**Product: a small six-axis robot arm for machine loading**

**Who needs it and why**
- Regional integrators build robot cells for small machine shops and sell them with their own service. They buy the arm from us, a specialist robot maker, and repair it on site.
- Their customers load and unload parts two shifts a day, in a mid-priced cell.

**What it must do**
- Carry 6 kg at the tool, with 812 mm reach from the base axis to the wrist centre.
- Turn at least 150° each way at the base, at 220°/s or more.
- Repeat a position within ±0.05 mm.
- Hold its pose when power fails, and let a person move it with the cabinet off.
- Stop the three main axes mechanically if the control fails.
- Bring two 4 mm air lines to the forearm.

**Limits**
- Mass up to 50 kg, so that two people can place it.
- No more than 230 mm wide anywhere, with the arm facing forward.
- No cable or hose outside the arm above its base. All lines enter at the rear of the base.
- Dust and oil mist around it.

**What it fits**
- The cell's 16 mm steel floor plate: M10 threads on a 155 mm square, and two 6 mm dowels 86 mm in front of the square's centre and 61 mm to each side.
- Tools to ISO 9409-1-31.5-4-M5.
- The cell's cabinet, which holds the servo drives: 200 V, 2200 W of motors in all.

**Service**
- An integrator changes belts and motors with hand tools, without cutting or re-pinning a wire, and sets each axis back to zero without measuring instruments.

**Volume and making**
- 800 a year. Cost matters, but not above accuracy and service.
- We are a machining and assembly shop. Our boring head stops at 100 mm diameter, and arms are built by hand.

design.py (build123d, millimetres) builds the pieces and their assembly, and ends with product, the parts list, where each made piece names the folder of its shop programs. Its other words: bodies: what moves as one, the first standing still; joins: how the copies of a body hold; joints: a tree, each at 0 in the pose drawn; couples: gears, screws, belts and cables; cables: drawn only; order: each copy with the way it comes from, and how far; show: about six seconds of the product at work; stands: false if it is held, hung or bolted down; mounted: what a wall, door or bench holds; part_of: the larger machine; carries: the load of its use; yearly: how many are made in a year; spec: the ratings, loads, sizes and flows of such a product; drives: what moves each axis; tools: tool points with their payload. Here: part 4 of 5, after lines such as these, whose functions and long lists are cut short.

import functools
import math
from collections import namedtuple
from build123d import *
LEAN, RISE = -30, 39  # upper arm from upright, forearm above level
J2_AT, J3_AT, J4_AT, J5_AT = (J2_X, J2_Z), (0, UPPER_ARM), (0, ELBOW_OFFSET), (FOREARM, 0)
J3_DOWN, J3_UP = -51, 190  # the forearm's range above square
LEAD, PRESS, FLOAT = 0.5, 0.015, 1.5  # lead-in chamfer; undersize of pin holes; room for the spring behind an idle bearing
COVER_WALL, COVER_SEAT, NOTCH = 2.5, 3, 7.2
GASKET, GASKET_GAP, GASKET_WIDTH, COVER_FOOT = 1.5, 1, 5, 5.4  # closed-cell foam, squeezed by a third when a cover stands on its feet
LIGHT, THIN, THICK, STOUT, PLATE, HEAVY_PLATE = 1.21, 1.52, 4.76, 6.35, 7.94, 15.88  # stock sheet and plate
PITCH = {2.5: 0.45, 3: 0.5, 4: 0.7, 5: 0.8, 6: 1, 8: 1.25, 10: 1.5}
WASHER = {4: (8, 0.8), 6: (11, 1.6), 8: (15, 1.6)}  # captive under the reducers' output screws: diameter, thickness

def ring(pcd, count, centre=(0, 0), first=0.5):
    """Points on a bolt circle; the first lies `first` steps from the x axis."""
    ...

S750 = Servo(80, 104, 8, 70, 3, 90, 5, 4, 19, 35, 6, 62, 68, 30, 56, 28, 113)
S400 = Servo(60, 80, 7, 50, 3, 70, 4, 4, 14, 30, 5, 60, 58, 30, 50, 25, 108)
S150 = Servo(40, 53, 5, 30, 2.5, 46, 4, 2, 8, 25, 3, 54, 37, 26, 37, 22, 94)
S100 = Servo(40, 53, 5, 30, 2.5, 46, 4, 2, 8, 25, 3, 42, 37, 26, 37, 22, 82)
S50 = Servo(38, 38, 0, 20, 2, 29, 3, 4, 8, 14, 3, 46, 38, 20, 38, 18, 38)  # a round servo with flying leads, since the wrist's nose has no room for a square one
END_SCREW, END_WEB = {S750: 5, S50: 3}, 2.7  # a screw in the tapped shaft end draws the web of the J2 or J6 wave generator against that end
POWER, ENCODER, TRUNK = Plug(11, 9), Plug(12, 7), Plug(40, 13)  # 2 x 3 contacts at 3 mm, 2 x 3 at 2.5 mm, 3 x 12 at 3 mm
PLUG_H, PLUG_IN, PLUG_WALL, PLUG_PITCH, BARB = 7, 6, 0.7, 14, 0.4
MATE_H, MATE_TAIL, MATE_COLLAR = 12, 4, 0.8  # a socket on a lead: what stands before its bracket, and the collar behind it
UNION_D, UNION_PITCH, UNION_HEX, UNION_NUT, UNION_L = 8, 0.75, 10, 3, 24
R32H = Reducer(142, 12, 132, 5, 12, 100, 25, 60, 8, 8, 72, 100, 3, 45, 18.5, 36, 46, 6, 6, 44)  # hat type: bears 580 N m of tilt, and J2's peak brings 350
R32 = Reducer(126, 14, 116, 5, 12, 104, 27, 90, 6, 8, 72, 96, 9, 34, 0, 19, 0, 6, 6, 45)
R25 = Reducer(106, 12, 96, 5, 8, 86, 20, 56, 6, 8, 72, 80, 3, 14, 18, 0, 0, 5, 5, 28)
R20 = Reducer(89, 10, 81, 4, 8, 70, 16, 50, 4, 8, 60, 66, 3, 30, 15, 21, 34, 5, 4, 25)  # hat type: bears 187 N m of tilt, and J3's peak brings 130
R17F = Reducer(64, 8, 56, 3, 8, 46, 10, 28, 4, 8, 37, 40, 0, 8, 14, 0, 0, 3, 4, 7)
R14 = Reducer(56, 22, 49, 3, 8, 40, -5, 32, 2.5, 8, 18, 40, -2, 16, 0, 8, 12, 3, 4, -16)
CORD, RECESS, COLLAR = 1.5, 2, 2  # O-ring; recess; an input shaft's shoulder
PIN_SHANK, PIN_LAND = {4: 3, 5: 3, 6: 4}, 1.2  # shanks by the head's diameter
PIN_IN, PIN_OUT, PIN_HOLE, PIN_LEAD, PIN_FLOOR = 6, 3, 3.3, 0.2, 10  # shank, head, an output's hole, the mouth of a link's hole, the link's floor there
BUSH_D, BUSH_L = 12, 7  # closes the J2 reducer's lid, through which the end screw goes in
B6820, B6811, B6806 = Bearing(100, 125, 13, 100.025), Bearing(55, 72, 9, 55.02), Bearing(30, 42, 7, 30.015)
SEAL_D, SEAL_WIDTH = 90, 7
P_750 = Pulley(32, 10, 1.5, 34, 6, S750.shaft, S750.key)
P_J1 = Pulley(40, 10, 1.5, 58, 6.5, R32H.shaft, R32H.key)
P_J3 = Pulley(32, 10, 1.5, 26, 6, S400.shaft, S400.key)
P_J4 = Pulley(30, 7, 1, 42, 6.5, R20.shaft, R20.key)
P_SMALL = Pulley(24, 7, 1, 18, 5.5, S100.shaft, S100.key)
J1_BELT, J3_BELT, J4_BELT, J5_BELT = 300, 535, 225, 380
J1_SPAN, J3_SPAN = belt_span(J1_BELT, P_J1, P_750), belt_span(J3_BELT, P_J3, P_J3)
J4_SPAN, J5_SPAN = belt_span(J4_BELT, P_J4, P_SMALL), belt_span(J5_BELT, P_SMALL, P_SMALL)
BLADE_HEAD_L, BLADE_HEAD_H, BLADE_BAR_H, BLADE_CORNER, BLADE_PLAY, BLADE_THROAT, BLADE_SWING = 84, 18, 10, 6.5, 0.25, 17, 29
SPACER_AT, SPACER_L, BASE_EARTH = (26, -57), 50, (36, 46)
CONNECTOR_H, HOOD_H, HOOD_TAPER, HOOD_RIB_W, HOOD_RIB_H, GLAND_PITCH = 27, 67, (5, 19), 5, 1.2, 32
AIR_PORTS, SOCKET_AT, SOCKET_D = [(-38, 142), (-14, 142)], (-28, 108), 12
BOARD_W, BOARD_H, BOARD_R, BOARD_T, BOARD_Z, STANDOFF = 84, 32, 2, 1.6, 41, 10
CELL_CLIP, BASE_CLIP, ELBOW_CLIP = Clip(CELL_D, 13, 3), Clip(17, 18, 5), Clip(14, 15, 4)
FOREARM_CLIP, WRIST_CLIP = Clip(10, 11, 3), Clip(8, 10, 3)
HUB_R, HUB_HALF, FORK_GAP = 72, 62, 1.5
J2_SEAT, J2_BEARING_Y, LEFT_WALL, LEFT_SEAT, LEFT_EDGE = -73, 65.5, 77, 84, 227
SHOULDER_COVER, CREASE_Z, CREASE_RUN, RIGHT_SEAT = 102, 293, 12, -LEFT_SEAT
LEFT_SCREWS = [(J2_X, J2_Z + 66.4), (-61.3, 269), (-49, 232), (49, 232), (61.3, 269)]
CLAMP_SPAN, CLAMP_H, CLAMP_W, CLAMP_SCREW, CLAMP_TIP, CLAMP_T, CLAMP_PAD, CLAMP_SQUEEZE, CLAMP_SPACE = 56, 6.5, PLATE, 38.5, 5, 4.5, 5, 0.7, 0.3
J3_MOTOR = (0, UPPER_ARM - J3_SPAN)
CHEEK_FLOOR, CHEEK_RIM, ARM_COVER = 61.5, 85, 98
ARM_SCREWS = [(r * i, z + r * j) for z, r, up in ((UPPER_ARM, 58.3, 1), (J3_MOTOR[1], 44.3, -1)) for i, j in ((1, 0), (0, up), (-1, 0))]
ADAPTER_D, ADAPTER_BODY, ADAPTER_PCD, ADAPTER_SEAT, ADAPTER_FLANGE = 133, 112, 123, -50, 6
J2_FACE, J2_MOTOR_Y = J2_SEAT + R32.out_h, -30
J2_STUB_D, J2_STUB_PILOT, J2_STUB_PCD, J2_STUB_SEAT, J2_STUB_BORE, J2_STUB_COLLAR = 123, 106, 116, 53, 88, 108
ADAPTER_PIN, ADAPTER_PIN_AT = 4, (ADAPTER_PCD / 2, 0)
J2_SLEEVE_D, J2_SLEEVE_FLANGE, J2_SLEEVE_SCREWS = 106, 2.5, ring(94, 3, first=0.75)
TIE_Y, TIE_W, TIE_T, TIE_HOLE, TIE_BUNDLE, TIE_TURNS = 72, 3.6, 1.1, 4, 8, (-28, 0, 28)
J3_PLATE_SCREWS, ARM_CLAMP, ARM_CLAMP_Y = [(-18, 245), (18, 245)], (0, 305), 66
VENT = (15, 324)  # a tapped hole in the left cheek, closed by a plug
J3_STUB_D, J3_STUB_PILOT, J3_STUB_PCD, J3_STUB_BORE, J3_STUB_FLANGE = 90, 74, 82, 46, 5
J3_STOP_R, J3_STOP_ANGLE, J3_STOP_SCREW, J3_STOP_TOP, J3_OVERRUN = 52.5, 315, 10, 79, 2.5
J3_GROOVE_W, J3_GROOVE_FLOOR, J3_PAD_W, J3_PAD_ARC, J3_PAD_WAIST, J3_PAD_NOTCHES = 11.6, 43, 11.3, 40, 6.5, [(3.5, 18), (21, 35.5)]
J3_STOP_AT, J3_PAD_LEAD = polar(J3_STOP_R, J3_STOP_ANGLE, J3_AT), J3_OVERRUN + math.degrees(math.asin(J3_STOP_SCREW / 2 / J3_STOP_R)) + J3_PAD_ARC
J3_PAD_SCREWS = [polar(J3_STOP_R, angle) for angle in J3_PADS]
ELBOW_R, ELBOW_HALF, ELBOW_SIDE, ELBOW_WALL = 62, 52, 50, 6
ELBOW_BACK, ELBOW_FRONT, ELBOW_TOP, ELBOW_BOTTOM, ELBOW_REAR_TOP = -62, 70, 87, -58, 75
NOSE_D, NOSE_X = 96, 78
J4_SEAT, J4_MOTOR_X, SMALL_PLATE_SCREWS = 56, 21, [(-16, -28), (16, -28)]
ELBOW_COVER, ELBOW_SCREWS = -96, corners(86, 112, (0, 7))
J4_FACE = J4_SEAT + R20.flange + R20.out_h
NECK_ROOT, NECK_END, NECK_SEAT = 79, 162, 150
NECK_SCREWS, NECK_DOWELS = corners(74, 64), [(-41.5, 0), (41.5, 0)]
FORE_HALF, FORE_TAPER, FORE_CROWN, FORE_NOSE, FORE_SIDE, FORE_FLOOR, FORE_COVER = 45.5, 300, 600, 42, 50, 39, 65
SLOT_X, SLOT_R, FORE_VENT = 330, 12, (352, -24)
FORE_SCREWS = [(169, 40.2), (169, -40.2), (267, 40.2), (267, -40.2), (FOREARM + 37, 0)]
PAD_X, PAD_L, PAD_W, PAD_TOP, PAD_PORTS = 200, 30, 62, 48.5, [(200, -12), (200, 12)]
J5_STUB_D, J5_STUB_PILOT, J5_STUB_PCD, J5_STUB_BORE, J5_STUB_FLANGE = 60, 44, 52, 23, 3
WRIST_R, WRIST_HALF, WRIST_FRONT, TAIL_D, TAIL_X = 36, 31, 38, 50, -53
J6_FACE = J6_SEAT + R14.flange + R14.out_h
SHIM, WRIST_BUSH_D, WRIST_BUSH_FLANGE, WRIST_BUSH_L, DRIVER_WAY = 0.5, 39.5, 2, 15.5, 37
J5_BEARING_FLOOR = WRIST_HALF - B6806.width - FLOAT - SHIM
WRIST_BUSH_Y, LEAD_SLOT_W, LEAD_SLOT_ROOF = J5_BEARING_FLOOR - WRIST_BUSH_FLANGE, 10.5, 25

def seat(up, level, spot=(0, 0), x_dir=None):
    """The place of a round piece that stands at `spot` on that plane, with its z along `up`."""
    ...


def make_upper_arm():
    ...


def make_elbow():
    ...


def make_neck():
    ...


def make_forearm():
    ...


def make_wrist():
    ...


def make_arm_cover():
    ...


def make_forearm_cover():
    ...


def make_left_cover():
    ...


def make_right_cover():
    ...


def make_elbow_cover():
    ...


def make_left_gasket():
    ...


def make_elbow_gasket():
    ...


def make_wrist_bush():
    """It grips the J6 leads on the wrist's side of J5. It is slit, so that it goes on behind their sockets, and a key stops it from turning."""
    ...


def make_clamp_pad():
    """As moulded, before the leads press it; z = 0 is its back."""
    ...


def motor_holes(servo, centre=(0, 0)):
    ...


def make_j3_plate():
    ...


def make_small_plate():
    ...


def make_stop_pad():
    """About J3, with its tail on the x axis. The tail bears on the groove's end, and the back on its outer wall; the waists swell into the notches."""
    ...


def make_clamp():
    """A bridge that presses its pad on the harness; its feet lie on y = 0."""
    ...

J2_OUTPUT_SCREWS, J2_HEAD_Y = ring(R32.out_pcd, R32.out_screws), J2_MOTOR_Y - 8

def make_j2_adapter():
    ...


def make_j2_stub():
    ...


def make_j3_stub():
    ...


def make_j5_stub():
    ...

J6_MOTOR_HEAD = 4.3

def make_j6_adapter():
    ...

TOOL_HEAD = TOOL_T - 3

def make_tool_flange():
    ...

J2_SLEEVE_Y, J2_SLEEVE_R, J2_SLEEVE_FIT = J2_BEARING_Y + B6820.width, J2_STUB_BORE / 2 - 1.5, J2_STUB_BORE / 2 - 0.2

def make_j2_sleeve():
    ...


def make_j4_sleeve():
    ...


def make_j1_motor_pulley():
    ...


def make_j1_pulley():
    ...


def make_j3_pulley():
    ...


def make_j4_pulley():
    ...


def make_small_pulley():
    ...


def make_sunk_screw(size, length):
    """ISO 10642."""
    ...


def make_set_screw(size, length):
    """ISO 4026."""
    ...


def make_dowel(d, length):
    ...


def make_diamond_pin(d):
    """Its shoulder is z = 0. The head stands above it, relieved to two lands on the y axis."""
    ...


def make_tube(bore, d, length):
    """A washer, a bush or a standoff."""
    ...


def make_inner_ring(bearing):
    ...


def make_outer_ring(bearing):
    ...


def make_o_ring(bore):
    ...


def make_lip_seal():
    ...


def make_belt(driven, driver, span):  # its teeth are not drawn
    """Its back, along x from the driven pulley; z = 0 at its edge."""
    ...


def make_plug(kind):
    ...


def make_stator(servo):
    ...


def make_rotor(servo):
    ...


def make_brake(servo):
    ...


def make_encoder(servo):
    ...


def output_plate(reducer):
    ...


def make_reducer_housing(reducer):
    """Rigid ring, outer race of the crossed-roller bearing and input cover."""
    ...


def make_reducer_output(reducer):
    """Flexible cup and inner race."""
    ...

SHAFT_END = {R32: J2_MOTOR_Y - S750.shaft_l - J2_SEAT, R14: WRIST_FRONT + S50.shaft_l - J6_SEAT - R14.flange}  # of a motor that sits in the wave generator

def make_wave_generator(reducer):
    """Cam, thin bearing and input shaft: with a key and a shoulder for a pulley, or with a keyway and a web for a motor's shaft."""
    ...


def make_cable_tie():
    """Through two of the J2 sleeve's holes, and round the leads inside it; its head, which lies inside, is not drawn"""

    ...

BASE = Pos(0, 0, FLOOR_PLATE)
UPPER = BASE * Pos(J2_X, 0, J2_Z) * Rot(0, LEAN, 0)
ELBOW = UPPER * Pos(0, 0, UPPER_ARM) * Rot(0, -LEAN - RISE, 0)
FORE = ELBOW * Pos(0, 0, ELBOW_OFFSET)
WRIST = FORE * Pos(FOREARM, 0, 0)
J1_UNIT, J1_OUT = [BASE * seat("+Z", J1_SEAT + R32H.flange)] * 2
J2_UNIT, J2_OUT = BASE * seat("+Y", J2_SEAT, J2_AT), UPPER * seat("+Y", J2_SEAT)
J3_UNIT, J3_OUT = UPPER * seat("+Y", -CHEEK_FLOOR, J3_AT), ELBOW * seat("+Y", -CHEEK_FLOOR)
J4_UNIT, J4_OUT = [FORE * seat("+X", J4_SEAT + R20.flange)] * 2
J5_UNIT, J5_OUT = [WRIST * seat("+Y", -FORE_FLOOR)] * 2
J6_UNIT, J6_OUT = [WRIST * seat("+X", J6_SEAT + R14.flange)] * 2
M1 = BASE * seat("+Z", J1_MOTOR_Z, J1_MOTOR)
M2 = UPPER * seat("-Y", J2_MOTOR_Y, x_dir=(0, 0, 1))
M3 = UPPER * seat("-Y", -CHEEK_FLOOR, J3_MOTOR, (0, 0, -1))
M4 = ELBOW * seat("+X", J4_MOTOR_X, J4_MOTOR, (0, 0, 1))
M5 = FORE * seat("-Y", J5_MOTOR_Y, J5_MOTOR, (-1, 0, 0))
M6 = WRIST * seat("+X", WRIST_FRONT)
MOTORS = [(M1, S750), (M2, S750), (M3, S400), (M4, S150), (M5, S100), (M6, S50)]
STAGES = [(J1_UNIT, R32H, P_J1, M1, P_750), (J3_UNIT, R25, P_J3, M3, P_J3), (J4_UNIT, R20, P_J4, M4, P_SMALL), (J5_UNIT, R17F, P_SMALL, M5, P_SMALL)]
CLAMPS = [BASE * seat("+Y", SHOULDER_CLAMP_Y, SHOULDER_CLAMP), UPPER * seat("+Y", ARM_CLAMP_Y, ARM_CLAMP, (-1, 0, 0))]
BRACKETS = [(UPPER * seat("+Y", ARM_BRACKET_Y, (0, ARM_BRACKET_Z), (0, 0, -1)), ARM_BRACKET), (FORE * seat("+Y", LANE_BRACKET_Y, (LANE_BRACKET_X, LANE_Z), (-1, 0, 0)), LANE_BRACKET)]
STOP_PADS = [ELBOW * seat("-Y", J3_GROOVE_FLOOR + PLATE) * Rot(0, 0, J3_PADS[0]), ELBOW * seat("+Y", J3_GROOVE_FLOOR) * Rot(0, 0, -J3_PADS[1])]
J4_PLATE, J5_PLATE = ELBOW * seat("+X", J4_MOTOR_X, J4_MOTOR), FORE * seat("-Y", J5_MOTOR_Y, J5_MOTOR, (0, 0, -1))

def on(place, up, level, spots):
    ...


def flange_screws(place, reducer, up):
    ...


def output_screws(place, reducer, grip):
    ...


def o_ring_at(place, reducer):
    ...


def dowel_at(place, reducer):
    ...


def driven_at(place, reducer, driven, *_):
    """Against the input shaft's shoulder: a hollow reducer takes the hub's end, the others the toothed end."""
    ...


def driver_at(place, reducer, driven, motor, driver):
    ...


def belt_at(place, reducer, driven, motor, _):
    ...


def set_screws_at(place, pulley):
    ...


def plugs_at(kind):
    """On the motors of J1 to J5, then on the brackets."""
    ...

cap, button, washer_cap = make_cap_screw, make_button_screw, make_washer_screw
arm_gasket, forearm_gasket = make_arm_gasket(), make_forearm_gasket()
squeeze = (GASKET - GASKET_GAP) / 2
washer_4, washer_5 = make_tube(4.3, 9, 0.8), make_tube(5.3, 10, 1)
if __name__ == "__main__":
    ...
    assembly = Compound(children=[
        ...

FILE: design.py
        *[at * cap(5, 22) for at in flange_screws(J2_UNIT, R32, "-Z")],  # J2 flange screw
        *[at * washer_cap(6, 20) for at in output_screws(J2_OUT, R32, J2_HEAD_Y - J2_FACE)],  # J2 output screw
        o_ring_at(J2_OUT, R32) * make_o_ring(R32.o_ring),  # Large O-ring-2
        J2_OUT * seat("-Z", SHAFT_END[R32] - END_WEB) * cap(5, 16),  # J2 end screw-1
        J2_UNIT * seat("+Z", -R32.flange - R32.cover) * make_tube(4, BUSH_D, BUSH_L),  # Lid bush-1
        BASE * seat("-Y", RIGHT_SEAT) * make_right_cover(),  # Right cover-1
        J2_UNIT * seat("-Z", -R32.flange - R32.cover - COVER_WALL) * button(4, 8),  # Right cover screw-1
        BASE * seat("-Y", LEFT_SEAT + GASKET - squeeze) * make_left_gasket(),  # Left gasket-1
        BASE * seat("+Y", LEFT_SEAT + GASKET_GAP, x_dir=(-1, 0, 0)) * make_left_cover(),  # Left cover-1
        *[at * cap(3, 10) for at in on(BASE, "+Y", LEFT_SEAT + GASKET_GAP + COVER_SEAT, LEFT_SCREWS)],  # Left cover screw
        BASE * seat("+Y", J2_BEARING_Y, J2_AT) * make_inner_ring(B6820),  # J2 inner ring-1
        BASE * seat("+Y", J2_BEARING_Y, J2_AT) * make_outer_ring(B6820),  # J2 outer ring-1
        *[at * seat("-Y", CLAMP_W / 2) * make_clamp() for at in CLAMPS],  # Harness clamp
        *[at * seat("-Z", CLAMP_H) * make_clamp_pad() for at in CLAMPS],  # Clamp pad
        *[at * cap(3, 10) for place in CLAMPS for at in on(place, "+Z", CLAMP_T, [(-CLAMP_SCREW, 0), (CLAMP_SCREW, 0)])],  # Clamp screw
        # upper arm and J3
        UPPER * make_upper_arm(),  # Upper arm-1
        UPPER * seat("+Y", ADAPTER_SEAT) * make_j2_adapter(),  # J2 adapter-1
        *[at * cap(5, 16) for at in on(UPPER, "-Y", ADAPTER_SEAT - ADAPTER_FLANGE, ring(ADAPTER_PCD, 12))],  # Adapter screw
        *[at * cap(5, 16) for at in on(M2, "-Z", -S750.flange, motor_holes(S750))],  # J2 motor screw
        UPPER * seat("+Y", J2_STUB_SEAT) * make_j2_stub(),  # J2 stub-1
        *[at * cap(4, 12) for at in on(UPPER, "+Y", J2_STUB_SEAT + 5, ring(J2_STUB_PCD, 6))],  # J2 stub screw
        UPPER * seat("+Y", J2_SLEEVE_Y) * make_j2_sleeve(),  # J2 sleeve-1
        *[at * make_sunk_screw(3, 8) for at in on(UPPER * seat("+Y", J2_SLEEVE_Y), "+Z", J2_SLEEVE_FLANGE, J2_SLEEVE_SCREWS)],  # Sleeve screw
        *[UPPER * seat("+Y", TIE_Y - TIE_W / 2) * Rot(0, 0, turn) * make_cable_tie() for turn in TIE_TURNS],  # Cable tie
        J3_UNIT * make_reducer_housing(R25),  # Size 25 housing-1
        J3_OUT * make_reducer_output(R25),  # Size 25 output-1
        J3_UNIT * make_wave_generator(R25),  # Size 25 wave generator-1
        *[at * button(5, 20) for at in flange_screws(J3_UNIT, R25, "-Z")],  # J3 flange screw
        *[at * washer_cap(6, 18) for at in output_screws(J3_OUT, R25, 8)],  # J3 output screw
        o_ring_at(J3_OUT, R25) * make_o_ring(R25.o_ring),  # Large O-ring-3
        UPPER * seat("-Y", -CHEEK_FLOOR, J3_MOTOR) * make_j3_plate(),  # J3 motor plate-1
        *[at * washer_5 for at in on(UPPER, "-Y", -CHEEK_FLOOR - THICK, J3_PLATE_SCREWS)],  # J3 plate washer
        *[at * cap(5, 14) for at in on(UPPER, "-Y", -CHEEK_FLOOR - THICK - 1, J3_PLATE_SCREWS)],  # J3 plate screw
        *[at * cap(4, 12) for at in on(M3, "-Z", -S400.flange, motor_holes(S400))],  # J3 motor screw
        UPPER * seat("-Y", CHEEK_FLOOR, J3_AT) * make_j3_stub(),  # J3 stub-1
        *[at * cap(4, 12) for at in on(UPPER, "+Y", CHEEK_FLOOR + J3_STUB_FLANGE, ring(J3_STUB_PCD, 6, J3_AT))],  # J3 stub screw
        ELBOW * seat("-Y", ELBOW_HALF - 1) * make_inner_ring(B6811),  # J3 inner ring-1
        ELBOW * seat("-Y", ELBOW_HALF - 1) * make_outer_ring(B6811),  # J3 outer ring-1
        ELBOW * seat("-Y", ELBOW_HALF - 1 - B6811.width) * make_tube(B6811.d - 8, B6811.d - 0.5, FLOAT),  # Wave washer-1
        UPPER * seat("+Y", J3_STOP_TOP, J3_STOP_AT) * cap(J3_STOP_SCREW, 35),  # J3 stop screw-1
        *[at * make_stop_pad() for at in STOP_PADS],  # Stop pad
        *[at * button(3, 14) for at in on(ELBOW, "+Y", J3_GROOVE_FLOOR + PLATE, J3_PAD_SCREWS)],  # Pad screw
        UPPER * seat("-Y", ELBOW_HALF + FORK_GAP, VENT) * make_set_screw(5, 5),  # Vent plug-1
        UPPER * seat("-Y", squeeze - CHEEK_RIM) * arm_gasket,  # Arm gasket-1
        UPPER * seat("+Y", CHEEK_RIM - squeeze, x_dir=(-1, 0, 0)) * arm_gasket,  # Arm gasket-2
        UPPER * seat("-Y", -CHEEK_RIM - GASKET_GAP) * make_arm_cover(),  # Arm cover-1
        UPPER * seat("+Y", CHEEK_RIM + GASKET_GAP, x_dir=(-1, 0, 0)) * make_arm_cover(),  # Arm cover-2
        *[at * cap(3, 10) for k, up in ((-1, "-Y"), (1, "+Y")) for at in on(UPPER, up, k * (CHEEK_RIM + GASKET_GAP + COVER_SEAT), ARM_SCREWS)],  # Arm cover screw
        # elbow and J4
        ELBOW * make_elbow(),  # Elbow-1
        J4_UNIT * make_reducer_housing(R20),  # Size 20 housing-1
        J4_OUT * make_reducer_output(R20),  # Size 20 output-1
        J4_UNIT * make_wave_generator(R20),  # Size 20 wave generator-1
        *[at * cap(4, 16) for at in flange_screws(J4_UNIT, R20, "+Z")],  # J4 flange screw
        *[at * washer_cap(4, 16) for at in output_screws(J4_OUT, R20, 8)],  # J4 output screw
        o_ring_at(J4_OUT, R20) * make_o_ring(R20.o_ring),  # J4 O-ring-1
        FORE * seat("+X", NOSE_X - SEAL_WIDTH) * make_lip_seal(),  # Lip seal-1
        FORE * seat("+X", J4_FACE) * make_j4_sleeve(),  # J4 sleeve-1
        *[at * make_small_plate() for at in (J4_PLATE, J5_PLATE)],  # Small motor plate
        *[at * washer_4 for at in on(J4_PLATE, "-Z", 0, SMALL_PLATE_SCREWS) + on(J5_PLATE, "+Z", THICK, SMALL_PLATE_SCREWS)],  # Small plate washer
        *[at * cap(4, 12) for at in on(J4_PLATE, "-Z", -0.8, SMALL_PLATE_SCREWS) + on(J5_PLATE, "+Z", THICK + 0.8, SMALL_PLATE_SCREWS)],  # Small plate screw
        *[at * cap(4, 10) for place in (M4, M5) for at in on(place, "-Z", -S100.flange, motor_holes(S100))],  # Small motor screw
        ELBOW * seat("+X", ELBOW_BACK - GASKET + squeeze) * make_elbow_gasket(),  # Elbow gasket-1
        ELBOW * seat("-X", ELBOW_BACK - GASKET_GAP, x_dir=(0, -1, 0)) * make_elbow_cover(),  # Elbow cover-1
        *[at * cap(3, 10) for at in on(ELBOW, "-X", ELBOW_BACK - GASKET_GAP - COVER_SEAT, ELBOW_SCREWS)],  # Elbow cover screw
        # forearm and J5
        FORE * make_neck(),  # Neck-1
        FORE * make_forearm(),  # Forearm-1
        *[at * make_dowel(5, 12) for at in on(FORE, "+X", NECK_END - 7, NECK_DOWELS)],  # Neck dowel
        *[at * cap(5, 20) for at in on(FORE, "-X", NECK_SEAT, NECK_SCREWS)],  # Neck screw
        *[at * make_set_screw(5, 5) for at in on(FORE, "+Z", PAD_TOP, PAD_PORTS)],  # Port plug
        FORE * seat("-Y", WRIST_HALF + FORK_GAP, FORE_VENT) * make_set_screw(4, 5),  # Forearm plug-1
        J5_UNIT * make_reducer_housing(R17F),  # Flat 17 housing-1
        J5_OUT * make_reducer_output(R17F),  # Flat 17 output-1
        J5_UNIT * make_wave_generator(R17F),  # Flat 17 wave generator-1
        *[at * cap(3, 14) for at in flange_screws(J5_UNIT, R17F, "-Z")],  # J5 flange screw
        *[at * washer_cap(4, 12) for at in output_screws(J5_OUT, R17F, 4)],  # J5 output screw
        o_ring_at(J5_OUT, R17F) * make_o_ring(R17F.o_ring),  # J5 O-ring-1
        WRIST * seat("-Y", FORE_FLOOR) * make_j5_stub(),  # J5 stub-1
        *[at * cap(3, 8) for at in on(WRIST, "+Y", FORE_FLOOR + J5_STUB_FLANGE, ring(J5_STUB_PCD, 4))],  # J5 stub screw
        WRIST * seat("-Y", WRIST_HALF) * make_inner_ring(B6806),  # J5 inner ring-1
        WRIST * seat("-Y", WRIST_HALF) * make_outer_ring(B6806),  # J5 outer ring-1
        WRIST * seat("+Y", WRIST_BUSH_Y) * make_wrist_bush(),  # Wrist bush-1
        WRIST * seat("+Y", J5_BEARING_FLOOR) * make_tube(B6806.bore, B6806.d - 0.2, SHIM),  # J5 shim-1
        WRIST * seat("+Y", J5_BEARING_FLOOR + SHIM) * make_tube(B6806.d - 6, B6806.d - 0.5, FLOAT),  # J5 wave washer-1
        *[FORE * seat(up, k * (FORE_SIDE - squeeze)) * forearm_gasket for k, up in ((-1, "-Y"), (1, "+Y"))],  # Forearm gasket
        *[FORE * seat(up, k * (FORE_SIDE + GASKET_GAP)) * make_forearm_cover() for k, up in ((-1, "-Y"), (1, "+Y"))],  # Forearm cover
        *[at * cap(3, 10) for k, up in ((-1, "-Y"), (1, "+Y")) for at in on(FORE, up, k * (FORE_SIDE + GASKET_GAP + COVER_SEAT), FORE_SCREWS)],  # Forearm cover screw
        # wrist and J6
        WRIST * make_wrist(),  # Wrist-1
        *[WRIST * seat(up, k * WRIST_R) * make_set_screw(4, 5) for k, up in ((1, "+Z"), (-1, "-Z"))],  # Wrist plug
        M6 * make_j6_adapter(),  # J6 adapter-1
        *[at * cap(3, 10) for at in on(M6, "+Z", J6_MOTOR_HEAD, motor_holes(S50))],  # J6 motor screw
        J6_UNIT * make_reducer_housing(R14),  # Size 14 housing-1
        J6_OUT * make_reducer_output(R14),  # Size 14 output-1
        J6_UNIT * make_wave_generator(R14),  # Size 14 wave generator-1
        *[at * cap(3, 35) for at in flange_screws(J6_UNIT, R14, "+Z")],  # J6 flange screw
        J6_UNIT * seat("+Z", SHAFT_END[R14] + END_WEB) * cap(3, 10),  # J6 end screw-1
        WRIST * seat("+X", J6_FACE) * make_tool_flange(),  # Tool flange-1
        *[at * cap(2.5, 16) for at in output_screws(J6_OUT, R14, TOOL_HEAD)],  # J6 output screw
        o_ring_at(J6_OUT, R14) * make_o_ring(R14.o_ring),  # J6 O-ring-1
        # the diamond pins that clock each link on its reducer
        *[dowel_at(*output) * make_diamond_pin(R32.pin) for output in ((J1_OUT, R32H), (J2_OUT, R32))],  # Large dowel
        dowel_at(J3_OUT, R25) * make_diamond_pin(R25.pin),  # J3 dowel-1
        *[dowel_at(*output) * make_diamond_pin(R20.pin) for output in ((J4_OUT, R20), (J5_OUT, R17F))],  # Small dowel
        dowel_at(J6_OUT, R14) * make_diamond_pin(R14.pin),  # J6 dowel-1
        UPPER * seat("+Y", ADAPTER_SEAT, ADAPTER_PIN_AT) * make_diamond_pin(ADAPTER_PIN),  # Adapter dowel-1
        # servos
        *[at * make_stator(S750) for at in (M1, M2)],  # Stator 750
        *[at * make_rotor(S750) for at in (M1, M2)],  # Rotor 750
        *[at * make_brake(S750) for at in (M1, M2)],  # Brake 750
        *[at * make_encoder(S750) for at in (M1, M2)],  # Encoder 750
        M3 * make_stator(S400),  # Stator 400-1
        M3 * make_rotor(S400),  # Rotor 400-1
        M3 * make_brake(S400),  # Brake 400-1
        M3 * make_encoder(S400),  # Encoder 400-1
        M4 * make_stator(S150),  # Stator 150-1
        M4 * make_rotor(S150),  # Rotor 150-1
        M4 * make_brake(S150),  # Brake 150-1
        M4 * make_encoder(S150),  # Encoder 150-1
        M5 * make_stator(S100),  # Stator 100-1
        M5 * make_rotor(S100),  # Rotor 100-1
        M5 * make_brake(S100),  # Brake 100-1
        M5 * make_encoder(S100),  # Encoder 100-1
        M6 * make_stator(S50),  # Stator 50-1
        M6 * make_rotor(S50),  # Rotor 50-1
        M6 * make_brake(S50),  # Brake 50-1
        M6 * make_encoder(S50),  # Encoder 50-1
        *[at * make_plug(POWER) for at in plugs_at("power")],  # Power plug
        *[at * make_plug(ENCODER) for at in plugs_at("encoder")],  # Encoder plug
        # belt stages
        driven_at(*STAGES[0]) * make_j1_pulley(),  # J1 pulley-1
        driver_at(*STAGES[0]) * make_j1_motor_pulley(),  # J1 motor pulley-1
        *[at * make_j3_pulley() for at in (driven_at(*STAGES[1]), driver_at(*STAGES[1]))],  # J3 pulley
        driven_at(*STAGES[2]) * make_j4_pulley(),  # J4 pulley-1
        *[at * make_small_pulley() for at in (driver_at(*STAGES[2]), driver_at(*STAGES[3]), driven_at(*STAGES[3]))],  # Small pulley
        *[at * make_set_screw(3, 4) for stage in STAGES for at in set_screws_at(driven_at(*stage), stage[2])],  # Input set screw
        *[at * make_set_screw(3, 4) for stage in STAGES for at in set_screws_at(driver_at(*stage), stage[4])],  # Motor set screw
        belt_at(*STAGES[0]) * make_belt(P_J1, P_750, J1_SPAN),  # J1 belt-1
        belt_at(*STAGES[1]) * make_belt(P_J3, P_J3, J3_SPAN),  # J3 belt-1
        belt_at(*STAGES[2]) * make_belt(P_J4, P_SMALL, J4_SPAN),  # J4 belt-1
        belt_at(*STAGES[3]) * make_belt(P_SMALL, P_SMALL, J5_SPAN),  # J5 belt-1
    ])


# ================================================================ the product
def copies(name, *numbers):
    """copies("Pin", 3) is Pin-1 to Pin-3; copies("Pin", 3, 4) is Pin-3 and Pin-4."""
    first, last = numbers if len(numbers) == 2 else (1, numbers[0])
    return [f"{name}-{k}" for k in range(first, last + 1)]


def point(place, x=0, y=0, z=0):
    return [round(c, 3) for c in (place * Pos(x, y, z)).position]


def heading(place, x=0, y=0, z=0):
    return [round(c, 6) for c in ((place * Pos(x, y, z)).position - place.position).normalized()]


def thread(d, start, end, male=False, pitch=0):
    return {"male": male, "d": d, "pitch": pitch or PITCH.get(d, 1.5), "from": list(start), "to": list(end)}


def made(folder, material, finish):
    return {"folder": folder, "material": material, "finish": finish}


def bought(name, finish, material, grams, **more):
    return {"bought": name, "finish": finish, "material": material, "grams": grams, **more}


def servo_pieces(watts, servo, name, grams):
    taps = {} if servo.flange else {"threads": [thread(servo.screw, (*spot, 0), (*spot, -7)) for spot in motor_holes(servo)]}
    end = {"threads": [thread(END_SCREW[servo], (0, 0, servo.shaft_l), (0, 0, servo.shaft_l - 3 * END_SCREW[servo]))]} if servo in END_SCREW else {}
    return {f"Stator {watts}": bought(name, "black paint", "steel", grams[0], **taps), f"Rotor {watts}": bought(name, "steel", "steel", grams[1], **end),
            f"Brake {watts}": bought(name, "dark grey paint", "steel", grams[2]), f"Encoder {watts}": bought(name, "#8a1c1c plastic", "PBT", grams[3])}


def reducer_pieces(label, reducer, name, grams, finish="steel"):
    top, back = reducer.out_h, -reducer.flange - reducer.cover
    taps = [thread(reducer.out_screw, (*spot, top), (*spot, top - output_plate(reducer) + 0.4)) for spot in ring(reducer.out_pcd, reducer.out_screws)]
    cover = {"threads": [thread(BUSH_D, (0, 0, back), (0, 0, back + BUSH_L))]} if reducer is R32 else {}
    return {f"{label} housing": bought(name, finish, "steel", grams[0], **cover), f"{label} output": bought(name, finish, "steel", grams[1], threads=taps),
            f"{label} wave generator": bought(name, "steel", "steel", grams[2])}

def bearing_pieces(joint, name, grams):
    return {f"{joint} inner ring": bought(name, "steel", "bearing steel 100Cr6", 0.45 * grams), f"{joint} outer ring": bought(name, "steel", "bearing steel 100Cr6", 0.55 * grams)}


def washer_screw(size, length):
    d, t = WASHER[size]
    return bought(f"socket cap screw M{size}x{length} 12.9 with captive hardened washer {d}x{t}", BLACK_STEEL, "steel", round(0.0085 * size ** 2 * (length + size), 1),
                  threads=[thread(size, (0, 0, 0), (0, 0, t - length), True)])


def diamond_pin(d):
    return bought(f"hardened diamond locating pin, head {d} g6 x {PIN_OUT}, shank {PIN_SHANK[d]} m6 x {PIN_IN}", "steel", "steel", round(0.00785 * make_diamond_pin(d).volume, 1))


def servo_parts(watts, k=1):
    return [f"{part} {watts}-{k}" for part in ("Stator", "Brake", "Encoder")]


def pairs(half, *numbers):
    """The power and the encoder plugs, or sockets, of those numbers."""
    return [f"{kind} {half}-{n}" for n in numbers for kind in ("Power", "Encoder")]


def reducer_parts(label):
    return [f"{label} {part}-1" for part in ("housing", "output", "wave generator")]


WHITE, WHITE_ABS, GASKET_GREY, BLACK_STEEL = "#f4f4f6 paint", "#f4f4f6 plastic", "#d8d8dc rubber", "blackened steel"
CAP_SCREWS = {
    "J1 flange screw": "M5x20", "J1 plate screw": "M5x16", "J1 motor screw": "M5x14", "Connector screw": "M4x10", "Board screw": "M3x8", "Clip screw": "M3x8", "Earth bar screw": "M4x12",
    "Earth screw": "M5x8", "Base clip screw": "M5x10", "Elbow clip screw": "M4x10", "Blade screw": "M6x25", "Blade bar screw": "M4x25", "Buffer screw": "M5x30", "J2 flange screw": "M5x22", "J2 end screw": "M5x16",
    "Left cover screw": "M3x10", "Clamp screw": "M3x10", "Adapter screw": "M5x16", "J2 motor screw": "M5x16", "J2 stub screw": "M4x12", "J3 plate screw": "M5x14",
    "J3 motor screw": "M4x12", "J3 stub screw": "M4x12", "J3 stop screw": "M10x35", "Arm cover screw": "M3x10", "J4 flange screw": "M4x16", "Small plate screw": "M4x12", "Small motor screw": "M4x10",
    "Elbow cover screw": "M3x10", "Neck screw": "M5x20", "J5 flange screw": "M3x14", "J5 stub screw": "M3x8", "Forearm cover screw": "M3x10", "J6 motor screw": "M3x10",
    "J6 flange screw": "M3x35", "J6 end screw": "M3x10", "J6 output screw": "M2.5x16"}
HEAVY = "heavy-duty connector size 16B, 72 contacts and earth, 250 V 10 A, with two-lever housing and hood"
CONNECTORS = {"Power": ("servo power connector, 6 poles at 3 mm, 250 V 9 A", "black plastic", 2), "Encoder": ("encoder connector, 6 poles at 2.5 mm, 30 V 1 A", "grey plastic", 1.5),
              "Trunk": ("in-line power connector, 36 poles at 3 mm, 250 V 9 A", "black plastic", 10)}

PIECES = {
    **{name: made(name.lower().replace(" ", "_"), "aluminium A356", WHITE) for name in ("Pedestal", "Shoulder", "Upper arm", "Elbow", "Neck", "Forearm", "Wrist")},
    **{f"{name} cover": made(f"{name.lower()}_cover", "ABS", WHITE_ABS) for name in ("Right", "Left", "Arm", "Elbow", "Forearm")},
    **{f"{name} gasket": made(f"{name.lower()}_gasket", "foam", GASKET_GREY) for name in ("Left", "Arm", "Elbow", "Forearm", "Panel")},
    **{name: made(name.lower().replace(" ", "_"), "aluminium 6061-T6", "aluminium") for name in ("J2 adapter", "J1 pulley", "J3 pulley", "J4 pulley", "J1 motor pulley", "Small pulley")},
    **{name: made(name.lower().replace(" ", "_"), "steel DC01", "zinc steel") for name in ("Bottom plate", "Arm bracket", "Forearm bracket")},
    **{name: made(name.lower().replace(" ", "_"), "mild steel S235", "zinc steel") for name in ("J1 motor plate", "J3 motor plate", "Small motor plate", "Stop blade", "Blade bar", "Harness clamp")},
    **{f"{joint} stub": made(f"{joint.lower()}_stub", "steel C45", BLACK_STEEL) for joint in ("J2", "J3", "J5")},
    **{f"{joint} sleeve": made(f"{joint.lower()}_sleeve", "acetal (POM)", "white plastic") for joint in ("J1", "J2", "J4")},
    "Saddle lid": made("saddle_lid", "steel DC01", "black paint"),
    "Rear panel": made("rear_panel", "aluminium 5052-H32", WHITE),
    "J6 adapter": made("j6_adapter", "aluminium 6061-T6", WHITE),
    "Tool flange": made("tool_flange", "alloy steel 42CrMo4", BLACK_STEEL),
    **{name: made(name.lower().replace(" ", "_"), "TPU", "#c8820f plastic") for name in ("Buffer", "Wrist bush")},
    "Stop pad": made("stop_pad", "aluminium 1050-H14", "aluminium"),
    "Clamp pad": made("clamp_pad", "TPE", "black rubber"),
    "Stop block": made("stop_block", "alloy steel 42CrMo4", BLACK_STEEL),
    "Junction board": made("junction_board", "FR4", "green"),
    **servo_pieces(750, S750, "AC servo motor 750 W 200 V 2.39 Nm, frame 80, with 24 V brake and absolute encoder", (1650, 600, 650, 150)),
    **servo_pieces(400, S400, "AC servo motor 400 W 200 V 1.27 Nm, frame 60, with 24 V brake and absolute encoder", (900, 320, 420, 110)),
    **servo_pieces(150, S150, "AC servo motor 150 W 200 V 0.48 Nm, frame 40, with 24 V brake and absolute encoder", (400, 115, 190, 50)),
    **servo_pieces(100, S100, "AC servo motor 100 W 200 V 0.32 Nm, frame 40, with 24 V brake and absolute encoder", (310, 90, 190, 50)),
    **servo_pieces(50, S50, "AC servo motor 50 W 200 V 0.16 Nm, round 38, with 24 V brake, absolute encoder and flying leads", (230, 70, 150, 40)),
    **reducer_pieces("Size 32", R32, "strain wave reducer size 32, 120:1, with crossed-roller bearing", (1070, 1070, 740)),
    **reducer_pieces("Hollow 32", R32H, "strain wave reducer size 32, 80:1, hollow shaft, hat type, with crossed-roller bearing for 580 Nm", (1150, 1250, 700)),
    **reducer_pieces("Size 25", R25, "strain wave reducer size 25, 100:1, with input shaft and crossed-roller bearing", (485, 690, 370)),
    **reducer_pieces("Size 20", R20, "strain wave reducer size 20, 80:1, hollow shaft, hat type, with crossed-roller bearing for 187 Nm", (380, 400, 220)),
    **reducer_pieces("Flat 17", R17F, "strain wave reducer size 17, flat, 100:1, with crossed-roller bearing", (155, 120, 35)),
    **reducer_pieces("Size 14", R14, "strain wave reducer size 14, 50:1, with crossed-roller bearing", (230, 65, 60), BLACK_STEEL),
    **bearing_pieces("J2", "ball bearing 6820-2RS C3 100x125x13", 310),
    **bearing_pieces("J3", "ball bearing 6811-2RS C3 55x72x9", 83),
    **bearing_pieces("J5", "ball bearing 6806-2RS C3 30x42x7", 26),
    **{f"{joint} belt": bought(f"timing belt HTD {length}-5M-{width}", "black rubber", "rubber CR", round(length * width * 0.004))
       for joint, length, width in (("J1", J1_BELT, 9), ("J3", J3_BELT, 9), ("J4", J4_BELT, 6), ("J5", J5_BELT, 6))},
    **{name: {"bought": f"ISO4762 {size}", "finish": BLACK_STEEL} for name, size in CAP_SCREWS.items()},
    **{f"{joint} output screw": washer_screw(size, length) for joint, size, length in (("J1", 8, 22), ("J2", 6, 20), ("J3", 6, 18), ("J4", 4, 16), ("J5", 4, 12))},
    "Stop block screw": {"bought": "ISO10642 M5x25", "finish": BLACK_STEEL}, "Sleeve screw": {"bought": "ISO10642 M3x8", "finish": BLACK_STEEL},
    "Anchor bolt": {"bought": "ISO4762 M10x30", "finish": "zinc steel", "hosted": True},
    "Bottom screw": {"bought": "ISO7380 M3x6"}, "Lid screw": {"bought": "ISO7380 M3x6", "finish": BLACK_STEEL}, "Panel screw": {"bought": "ISO7380 M4x12"},
    **{f"{name} screw": {"bought": f"ISO7380 {size}", "finish": BLACK_STEEL} for name, size in (("Right cover", "M4x8"), ("J3 flange", "M5x20"), ("Pad", "M3x14"), ("Bracket", "M3x6"))},
    "Input set screw": {"bought": "ISO4026 M3x4"}, "Motor set screw": {"bought": "ISO4026 M3x4"}, "Port plug": {"bought": "ISO4026 M5x5", "finish": WHITE},
    "Vent plug": {"bought": "ISO4026 M5x5", "finish": BLACK_STEEL}, **{f"{name} plug": {"bought": "ISO4026 M4x5", "finish": BLACK_STEEL} for name in ("Wrist", "Forearm")},
    "J1 plate washer": {"bought": "ISO7089 M5"}, "J3 plate washer": {"bought": "ISO7089 M5"}, "Small plate washer": {"bought": "ISO7089 M4"},
    **{f"{name} dowel": diamond_pin(d) for name, d in (("Large", R32.pin), ("J3", R25.pin), ("Small", R20.pin), ("J6", R14.pin), ("Adapter", ADAPTER_PIN))},
    "Neck dowel": {"bought": "ISO2338 5x12"}, "Standoff": {"bought": f"STANDOFF M3x{STANDOFF}"},
    "Wave washer": bought("bearing preload wave washer for a 72 bore, 3.5 free, 150 N at 1.5", "blackened steel", "spring steel", 4),
    "J5 wave washer": bought("bearing preload wave washer for a 42 bore, 3.5 free, 80 N at 1.5", "blackened steel", "spring steel", 1),
    "J5 shim": bought(f"shim ring DIN 988 {B6806.bore}x{B6806.d}x{SHIM}", "steel", "steel", 2.6),
    "Lid bush": bought("threaded reducing bush M12x1.5 to M4", BLACK_STEEL, "steel", 5, threads=[thread(BUSH_D, (0, 0, 0), (0, 0, BUSH_L), True), thread(4, (0, 0, 0), (0, 0, BUSH_L))]),
    **{f"{name} O-ring": {"bought": f"ORING {reducer.o_ring}x{CORD}"} for name, reducer in (("Large", R25), ("J4", R20), ("J5", R17F), ("J6", R14))},
    "Lip seal": bought("radial shaft seal 70x90x7 NBR, steel-cased", "steel", "rubber NBR", 30),
    **{f"{kind} {half}": bought(f"keyed, latched and touch-proof {name}: {half}", finish, "PBT", grams) for kind, (name, finish, grams) in CONNECTORS.items() for half in ("plug", "socket")},
    "Air union": bought("push-in bulkhead union M8x0.75 for 4 mm tube", "chrome", "brass", 6, threads=[thread(UNION_D, (0, 0, 0), (0, 0, UNION_L - MATE_TAIL), True, UNION_PITCH)]),
    "Union nut": bought("bulkhead nut M8x0.75", "chrome", "brass", 1, threads=[thread(UNION_D, (0, 0, 0), (0, 0, UNION_NUT), pitch=UNION_PITCH)]),
    "Connector": bought(HEAVY, "#4c5264 paint", "aluminium", 270), "Latch": bought(HEAVY, "zinc steel", "steel", 20),
    "Hood": bought(HEAVY, "#4c5264 paint", "aluminium", 310, threads=[thread(20, (0, k * GLAND_PITCH / 2, HOOD_H), (0, k * GLAND_PITCH / 2, HOOD_H - 10)) for k in (-1, 1)]),
    "Gland": bought("cable gland M20x1.5, nickel-plated brass", "chrome", "brass", 38, threads=[thread(20, (0, 0, 0), (0, 0, -8), True)]),
    "Brake release socket": bought("round panel socket M12, 8 poles, 30 V 2 A", "black plastic", "PA6", 12, threads=[thread(SOCKET_D, (0, 0, 0), (0, 0, -STOUT - 6), True)]),
    "Socket nut": bought("lock nut M12x1.5", "chrome", "brass", 3, threads=[thread(SOCKET_D, (0, 0, 0), (0, 0, 3))]),
    "Air elbow": bought("push-in swivel elbow M5 for 4 mm tube", "chrome", "brass", 5, threads=[thread(5, (0, 0, 0), (0, 0, -3), True)]),
    "Cell": bought("lithium cell ER14430 3.6 V, with lead and plug", "#5a3f9c plastic", "steel", 16),
    **{f"{name} clip": bought(f"P-clip {size.d:g} mm, nylon", "white plastic", "PA6", grams) for name, size, grams in (
        ("Cell", CELL_CLIP, 1), ("Base", BASE_CLIP, 2), ("Elbow", ELBOW_CLIP, 1), ("Forearm", FOREARM_CLIP, 1), ("Wrist", WRIST_CLIP, 1))},
    "Cable tie": bought(f"cable tie {TIE_W} wide, nylon", "white plastic", "PA6", 0.3),
    "Spacer": bought(f"hexagon spacer M5x{SPACER_L}, male to female", "zinc steel", "steel", 20, threads=[thread(5, (0, 0, 0), (0, 0, -8), True), thread(5, (0, 0, SPACER_L), (0, 0, SPACER_L - 10))]),
    "Earth lug": bought("toothed ring terminal M5 for two leads of 1.5 mm2", "zinc steel", "copper", 1.5),
    "Earth bar": bought("earth bar, 8 terminals for 1.5 mm2", "brass", "brass", 27),
}

BODIES = {
    "base": ["Pedestal-1"],
    "shoulder": ["Shoulder-1", "Hollow 32 output-1", "Large dowel-1", "Large O-ring-1", "J1 sleeve-1", *copies("J1 output screw", 8), "Stop blade-1", *copies("Blade screw", 2),
                 "Blade bar-1", "Blade bar screw-1", "Earth lug-2", "Earth screw-2", "Clamp pad-1", "Saddle lid-1", *copies("Lid screw", 4), *copies("Buffer", 3), *copies("Buffer screw", 6),
                 "Size 32 housing-1", "Lid bush-1", *copies("J2 flange screw", 12), "Right cover-1", "Right cover screw-1", "Left gasket-1", "Left cover-1",
                 *copies("Left cover screw", 5), "J2 outer ring-1", "Harness clamp-1", *copies("Clamp screw", 2)],
    "upper arm": ["Upper arm-1", "Vent plug-1", "J2 adapter-1", "Adapter dowel-1", *copies("Adapter screw", 12), "Size 32 output-1", "Large dowel-2", "Large O-ring-2", *copies("J2 output screw", 8),
                  *servo_parts(750, 2), *copies("J2 motor screw", 4), "J2 stub-1", *copies("J2 stub screw", 6), "J2 inner ring-1", "J2 sleeve-1", *copies("Sleeve screw", 3), *copies("Cable tie", 3),
                  "Arm bracket-1", *copies("Bracket screw", 2), *pairs("socket", 1, 2, 3), *copies("Air union", 2), *copies("Union nut", 2), "Earth lug-6",
                  "Size 25 housing-1", *copies("J3 flange screw", 8), "J3 motor plate-1", *copies("J3 plate washer", 2), *copies("J3 plate screw", 2), *servo_parts(400),
                  *copies("J3 motor screw", 4), *pairs("plug", 2, 3, 6, 7, 8), "J3 belt-1", "J3 stub-1", *copies("J3 stub screw", 6), "J3 inner ring-1", "J3 stop screw-1", "Earth lug-3", "Earth screw-3",
                  *copies("Arm gasket", 2), *copies("Arm cover", 2), *copies("Arm cover screw", 12), "Harness clamp-2", "Clamp pad-2", *copies("Clamp screw", 3, 4)],
    "elbow": ["Elbow-1", *copies("Stop pad", 2), *copies("Pad screw", 2), "Size 25 output-1", "J3 dowel-1", "Large O-ring-3", *copies("J3 output screw", 8), "J3 outer ring-1", "Wave washer-1",
              "Size 20 housing-1", *copies("J4 flange screw", 8), "Lip seal-1", "Small motor plate-1", *copies("Small plate washer", 2), *copies("Small plate screw", 2), *servo_parts(150),
              *copies("Small motor screw", 2), *pairs("plug", 4), "J4 belt-1", "Elbow clip-1", "Elbow clip screw-1", "Earth lug-4", "Earth screw-4",
              "Elbow gasket-1", "Elbow cover-1", *copies("Elbow cover screw", 4)],
    "forearm": ["Neck-1", "Forearm-1", "Size 20 output-1", "Small dowel-1", "J4 O-ring-1", "J4 sleeve-1", *copies("J4 output screw", 8), *copies("Neck dowel", 2), *copies("Neck screw", 4),
                *copies("Port plug", 2), "Forearm plug-1", *copies("Air elbow", 3, 4), "Flat 17 housing-1", *copies("J5 flange screw", 8), "Small motor plate-2", *copies("Small plate washer", 3, 4),
                *copies("Small plate screw", 3, 4), *servo_parts(100), *copies("Small motor screw", 3, 4), *pairs("plug", 5, 9), "J5 belt-1", "J5 stub-1", *copies("J5 stub screw", 4),
                "J5 inner ring-1", "Forearm clip-1", "Wrist clip-1", *copies("Clip screw", 2, 3), "Forearm bracket-1", *copies("Bracket screw", 3, 4), *pairs("socket", 4), "Earth lug-5", "Earth screw-5",
                *copies("Forearm gasket", 2), *copies("Forearm cover", 2), *copies("Forearm cover screw", 10)],
    "wrist": ["Wrist-1", *copies("Wrist plug", 2), "Flat 17 output-1", "Small dowel-2", "J5 O-ring-1", *copies("J5 output screw", R17F.out_screws), "J5 outer ring-1", "Wrist bush-1",
              "J5 shim-1", "J5 wave washer-1", "J6 adapter-1", *servo_parts(50), *copies("J6 motor screw", 4), "Size 14 housing-1", *copies("J6 flange screw", 8)],
    "flange": ["Tool flange-1", "Size 14 output-1", "J6 dowel-1", "J6 O-ring-1", *copies("J6 output screw", 8)],
    "J1 input": ["Hollow 32 wave generator-1", "J1 pulley-1", *copies("Input set screw", 2)], "J1 rotor": ["Rotor 750-1", "J1 motor pulley-1", *copies("Motor set screw", 2)],
    "J2 input": ["Size 32 wave generator-1", "Rotor 750-2", "J2 end screw-1"],
    "J3 input": ["Size 25 wave generator-1", "J3 pulley-1", *copies("Input set screw", 3, 4)], "J3 rotor": ["Rotor 400-1", "J3 pulley-2", *copies("Motor set screw", 3, 4)],
    "J4 input": ["Size 20 wave generator-1", "J4 pulley-1", *copies("Input set screw", 5, 6)], "J4 rotor": ["Rotor 150-1", "Small pulley-1", *copies("Motor set screw", 5, 6)],
    "J5 input": ["Flat 17 wave generator-1", "Small pulley-3", *copies("Input set screw", 7, 8)], "J5 rotor": ["Rotor 100-1", "Small pulley-2", *copies("Motor set screw", 7, 8)],
    "J6 input": ["Size 14 wave generator-1", "Rotor 50-1", "J6 end screw-1"],
}


def hinge(name, carrier, moves, place, *limits):
    return {"name": name, "type": "hinge", "on": carrier, "moves": moves, "at": point(place), "axis": heading(place, z=1), **({"range": list(limits)} if limits else {})}


RAISED = RISE + LEAN
JOINTS = [
    hinge("J1", "base", "shoulder", J1_UNIT, -170, 170),
    # From upright: 100 degrees back, and 110 forward; the shoulder and its buffers allow no more.
    hinge("J2", "shoulder", "upper arm", J2_UNIT, -100 - LEAN, 110 - LEAN),
    hinge("J3", "upper arm", "elbow", J3_UNIT, RAISED - J3_UP, RAISED - J3_DOWN),
    hinge("J4", "elbow", "forearm", J4_UNIT, -200, 200),
    hinge("J5", "forearm", "wrist", J5_UNIT, -120, 120),
    hinge("J6", "wrist", "flange", J6_UNIT, -360, 360),
    *[hinge(f"{joint} input", carrier, f"{joint} input", place) for joint, carrier, place in (
        ("J1", "base", J1_UNIT), ("J2", "upper arm", J2_UNIT), ("J3", "upper arm", J3_UNIT), ("J4", "elbow", J4_UNIT), ("J5", "forearm", J5_UNIT), ("J6", "wrist", J6_UNIT))],
    *[hinge(f"{joint} rotor", carrier, f"{joint} rotor", place) for joint, carrier, place in (("J1", "base", M1), ("J3", "upper arm", M3), ("J4", "elbow", M4), ("J5", "forearm", M5))],
]
COUPLES = [
    # The J2 motor rides on the output, so its rotor makes one turn more than the reducer's ratio.
    *[{"follows": f"{joint} input", "drive": joint, "ratio": -ratio, "between": [f"{label} wave generator-1", f"{label} output-1"], "unit": True} for joint, label, ratio in (
        ("J1", "Hollow 32", 80), ("J2", "Size 32", 121), ("J3", "Size 25", 100), ("J4", "Size 20", 80), ("J5", "Flat 17", 100), ("J6", "Size 14", 50))],
    *[{"follows": f"{joint} rotor", "drive": f"{joint} input", "between": pulleys, "belt": f"{joint} belt-1"} for joint, pulleys in (
        ("J1", ["J1 motor pulley-1", "J1 pulley-1"]), ("J3", ["J3 pulley-2", "J3 pulley-1"]),
        ("J4", ["Small pulley-1", "J4 pulley-1"]), ("J5", ["Small pulley-2", "Small pulley-3"]))],
]
# No torque is above the reducer's rating, or above the motor's torque times ratio times 0.75. The J1 and J4 belts make 100:1 of their reducers' 80:1.
# At J4, 0.6 N m reach the reducer, of which its seals and grease take 0.33: the rest gives 21 N m.
DRIVES = [{"joint": joint, "by": [f"Stator {watts}-{k}", f"Rotor {watts}-{k}"], "rated": rated, "peak": peak, "speed": speed, "brake": True} for joint, watts, k, rated, peak, speed in (
    ("J1", 750, 1, 67, 157, 250), ("J2", 750, 2, 137, 330, 200), ("J3", 400, 1, 67, 157, 270), ("J4", 150, 1, 19, 43, 350), ("J5", 100, 1, 16, 37, 350), ("J6", 50, 1, 5.4, 18, 550))]

# Cap screws are grade 12.9, button screws 10.9. All but the covers' and the earth screws are set with thread locker, as are the set screws; the covers' and the J2 sleeve's take 0.2 N m.
# The screws that bear on the nylon clips and on the buffers take 0.4 N m, whatever their size.
# Into the steel outputs M2.5 takes 1 N m, M4 3.5, M6 10 and M8 25: their washers then press the castings with 140 MPa at most.
# The outputs' faces are dowelled and clamped dry, and at a friction of 0.2 hold 1.8 times their peak torque or more. Into aluminium M3 takes 1.2 N m, M4 2.5, M5 5 and M10 20.
# Air fittings, plugs and the lid bush go in with thread sealant, and the dowelled face between neck and forearm and both faces of the J6 adapter with liquid gasket.
JOINS = [
    ["Right cover-1", "Shoulder-1", "press"],
    *[[pin, "Neck-1", "press"] for pin in copies("Neck dowel", 2)], ["Adapter dowel-1", "J2 adapter-1", "press"],
    *[[pin, link, "press"] for pin, link in (
        ("Large dowel-1", "Shoulder-1"), ("Large dowel-2", "J2 adapter-1"), ("J3 dowel-1", "Elbow-1"), ("Small dowel-1", "Neck-1"), ("Small dowel-2", "Wrist-1"), ("J6 dowel-1", "Tool flange-1"))],
    *[[f"{joint} inner ring-1", f"{joint} stub-1", "press"] for joint in ("J2", "J3", "J5")], *[[tie, "J2 sleeve-1", "tie"] for tie in copies("Cable tie", 3)],
    ["Lip seal-1", "Elbow-1", "press"], ["Cell-1", "Cell clip-1", "clamp"],
    *[[standoff, "Rear panel-1", "press"] for standoff in copies("Standoff", 4)], *[[f"Clamp pad-{k}", f"Harness clamp-{k}", "glue"] for k in (1, 2)],
    *[[plug, motor, "snap"] for n, motor in enumerate(("Encoder 750-1", "Encoder 750-2", "Encoder 400-1", "Encoder 150-1", "Encoder 100-1"), 1) for plug in pairs("plug", n)],
    *[[plug, socket, "snap"] for plug, socket in zip(pairs("plug", 6, 7, 8, 9), pairs("socket", 1, 2, 3, 4))], ["Trunk plug-1", "Trunk socket-1", "snap"],
    *[[socket, "Arm bracket-1", "snap"] for socket in pairs("socket", 1, 2, 3)], *[[socket, "Forearm bracket-1", "snap"] for socket in pairs("socket", 4)],
]


def put(names, place=None, way=(0, 0, 1), travel=60):
    """One step: the copies come from the direction `way` of `place`."""
    names = [names] if isinstance(names, str) else names
    return {"put": names, "from": heading(place, *way), "travel": travel} if place else {"put": names}


def routed(names, place, *moves):
    """One step with several straight moves, from the copies' place outward."""
    return {"put": names, "path": [point(Location((0, 0, 0), place.orientation), *move) for move in moves]}


def group(name, *steps):
    return {"group": name, "steps": list(steps)}


def whole_motor(watts, k=1):
    return put([*servo_parts(watts, k), f"Rotor {watts}-{k}"])


def set_screw_steps(shaft, stage, place):
    return [put(f"{shaft} set screw-{2 * stage - k}", place, side, 40) for k, side in ((1, FRONT), (0, LEFT))]


def belt_motor(name, watts, plate, screws, pulley, stage):
    place = STAGES[stage - 1][3]
    return group(name, whole_motor(watts), put(plate, place), put(screws, place, BACK, 130), put(pulley, place), *set_screw_steps("Motor", stage, place))


def whole_reducer(label):
    return put(reducer_parts(label))


def pinned(link, dowel, output):
    """The bare link lies on the press's table and takes its pin, from the side where the reducer's output will be."""
    return [put(link), put(dowel, output, BACK)]


def driven_pulley(pulley, stage):
    return [put(pulley, STAGES[stage - 1][0], BACK), *set_screw_steps("Input", stage, driven_at(*STAGES[stage - 1]))]


def plugged(number, *moves):
    """A motor's two plugs, which come with the harness."""
    return routed(pairs("plug", number), MOTORS[number - 1][0], (PLUG_IN + 2, 0, 0), *moves)


def coupled(bracket, *numbers):
    """The sockets snap into their bracket from behind, and take their plugs from the front."""
    place = BRACKETS[bracket][0]
    return [routed(pairs("socket", *numbers), place, (-MATE_H - 3, 0, 0), (0, 0, 50)), routed(pairs("plug", *[5 + n for n in numbers]), place, (PLUG_IN + 1, 0, 0), (0, 0, 50))]


WORLD, UP, BACK, LEFT, RIGHT, FRONT, REAR = Location(), (0, 0, 1), (0, 0, -1), (0, 1, 0), (0, -1, 0), (1, 0, 0), (-1, 0, 0)
ORDER = [
    put("Pedestal-1"),
    group("J1 reducer", whole_reducer("Hollow 32"), *driven_pulley("J1 pulley-1", 1)), put("@J1 reducer", WORLD),
    put([*copies("J1 flange screw", 8), "Stop block-1"], WORLD), put(copies("Stop block screw", 4), WORLD), put(["J1 sleeve-1", "Large O-ring-1"], WORLD, UP, 80),
    # Each belt is laid on one pulley; the other pulley enters it with the motor plate at the slack end of its slots.
    put("J1 belt-1", WORLD, BACK, 190), belt_motor("J1 motor", 750, "J1 motor plate-1", copies("J1 motor screw", 4), "J1 motor pulley-1", 1), put("@J1 motor", WORLD, BACK, 190),
    put(copies("J1 plate washer", 3), WORLD, BACK, 150), put(copies("J1 plate screw", 3), WORLD, BACK, 170),
    group("shoulder", *pinned("Shoulder-1", "Large dowel-1", J1_OUT)), put("@shoulder", WORLD), put(copies("J1 output screw", 8), WORLD, UP, 250),
    routed(["Stop blade-1"], WORLD, (0, 0, BLADE_BAR_H - 1), (0, -60, 0)), put("Blade bar-1", WORLD, RIGHT), put([*copies("Blade screw", 2), "Blade bar screw-1"], WORLD, RIGHT),
    put("Saddle lid-1", WORLD, UP, 180), put(copies("Lid screw", 4), WORLD, UP, 180),
    group("upper arm", put("Upper arm-1"), put("Vent plug-1", WORLD, RIGHT),
          group("J2 adapter", *pinned("J2 adapter-1", "Large dowel-2", J2_OUT), put("Adapter dowel-1", WORLD, LEFT)), put("@J2 adapter", WORLD, RIGHT, 80), put(copies("Adapter screw", 12), WORLD, RIGHT)),
    put("@upper arm", UPPER, UP, 170),
    group("J2 reducer", whole_reducer("Size 32"), put("Large O-ring-2", WORLD, LEFT)), put("@J2 reducer", WORLD, RIGHT, 70),
    put(copies("J2 flange screw", 12), WORLD, RIGHT), put(copies("J2 output screw", 8), WORLD, LEFT, 170),
    group("J2 motor", whole_motor(750, 2)), put("@J2 motor", WORLD, LEFT, 180), put(copies("J2 motor screw", 4), WORLD, LEFT, 150), put("J2 end screw-1", WORLD, RIGHT), put("Lid bush-1", WORLD, RIGHT),
    put("J2 stub-1", WORLD, LEFT), put(copies("J2 stub screw", 6), WORLD, LEFT), put(["J2 inner ring-1", "J2 outer ring-1"], WORLD, LEFT),
    group("elbow", *pinned("Elbow-1", "J3 dowel-1", J3_OUT), put(copies("Stop pad", 2), WORLD, LEFT), put(copies("Pad screw", 2), WORLD, LEFT)), put("@elbow", UPPER, UP, 170),
    group("J3 reducer", whole_reducer("Size 25"), put("Large O-ring-3", WORLD, LEFT)), put("@J3 reducer", WORLD, RIGHT, 70),
    put(copies("J3 flange screw", 8), WORLD, RIGHT), put(copies("J3 output screw", 8), WORLD, LEFT, 160), put("Wave washer-1", WORLD, LEFT),
    group("J3 idler", put("J3 stub-1"), put(["J3 inner ring-1", "J3 outer ring-1"], WORLD, RIGHT)), put("@J3 idler", WORLD, LEFT), put([*copies("J3 stub screw", 6), "J3 stop screw-1"], WORLD, LEFT),
    belt_motor("J3 motor", 400, "J3 motor plate-1", copies("J3 motor screw", 4), "J3 pulley-2", 2), put("@J3 motor", WORLD, RIGHT, 170),
    put("J3 belt-1", WORLD, RIGHT), *driven_pulley("J3 pulley-1", 2), put(copies("J3 plate washer", 2), WORLD, RIGHT), put(copies("J3 plate screw", 2), WORLD, RIGHT),
    group("J4 reducer", whole_reducer("Size 20"), *driven_pulley("J4 pulley-1", 3)), put("@J4 reducer", FORE, FRONT),
    put(copies("J4 flange screw", 8), FORE, FRONT), put(["Lip seal-1", "J4 sleeve-1", "J4 O-ring-1"], FORE, FRONT, 70),
    routed(["J4 belt-1"], FORE, (-25, 0, 0), (0, 0, -20), (-100, 0, 0)),
    belt_motor("J4 motor", 150, "Small motor plate-1", copies("Small motor screw", 2), "Small pulley-1", 3), put("@J4 motor", FORE, REAR, 130),
    put(copies("Small plate washer", 2), FORE, REAR, 120), put(copies("Small plate screw", 2), FORE, REAR, 130),
    group("neck", *pinned("Neck-1", "Small dowel-1", J4_OUT), put(copies("Neck dowel", 2), FORE, FRONT)), put("@neck", FORE, FRONT), put(copies("J4 output screw", 8), FORE, FRONT, 110),
    group("forearm", put("Forearm-1"), put(copies("Port plug", 2), FORE), put("Forearm plug-1", WORLD, RIGHT, 40), routed(copies("Air elbow", 3, 4), FORE, (0, 0, -25), (0, 90, 0))),
    # The neck's screws lie in its scallops, 74 in front of the elbow, and take an angled key.
    put("@forearm", FORE, FRONT), *[routed(copies("Neck screw", k, k + 1), FORE, (-25, 0, 0), (0, 0, side * 70)) for k, side in ((1, 1), (3, -1))],
    group("wrist", *pinned("Wrist-1", "Small dowel-2", J5_OUT), put("Wrist plug-1", WRIST), put("Wrist plug-2", WRIST, BACK)), put("@wrist", FORE, FRONT, 110),
    group("J5 reducer", whole_reducer("Flat 17"), put("J5 O-ring-1", WORLD, LEFT)), put("@J5 reducer", WORLD, RIGHT),
    put(copies("J5 flange screw", 8), WORLD, RIGHT), put(copies("J5 output screw", R17F.out_screws), WORLD, LEFT, 110),
    belt_motor("J5 motor", 100, "Small motor plate-2", copies("Small motor screw", 3, 4), "Small pulley-2", 4), put("@J5 motor", WORLD, RIGHT, 130),
    put("J5 belt-1", WORLD, RIGHT), *driven_pulley("Small pulley-3", 4), put(copies("Small plate washer", 3, 4), WORLD, RIGHT), put(copies("Small plate screw", 3, 4), WORLD, RIGHT),
    # The J6 motor's leads go first, with their sockets on, out through the wrist's left side and then through shim, wave washer and stub.
    group("J6 motor", whole_motor(50), put("J6 adapter-1", M6), put(copies("J6 motor screw", 4), M6)), put("@J6 motor", M6, UP, 110),
    group("J6 reducer", whole_reducer("Size 14")), put("@J6 reducer", M6), put([*copies("J6 flange screw", 8), "J6 end screw-1"], M6),
    put("J6 O-ring-1", M6), group("tool flange", *pinned("Tool flange-1", "J6 dowel-1", J6_OUT)), put("@tool flange", M6), put(copies("J6 output screw", 8), M6),
    *[put(name, WORLD, LEFT) for name in ("Wrist bush-1", "J5 shim-1", "J5 wave washer-1")],
    group("J5 idler", put("J5 stub-1"), put(["J5 inner ring-1", "J5 outer ring-1"], WORLD, RIGHT)), put("@J5 idler", WORLD, LEFT), put(copies("J5 stub screw", 4), WORLD, LEFT),
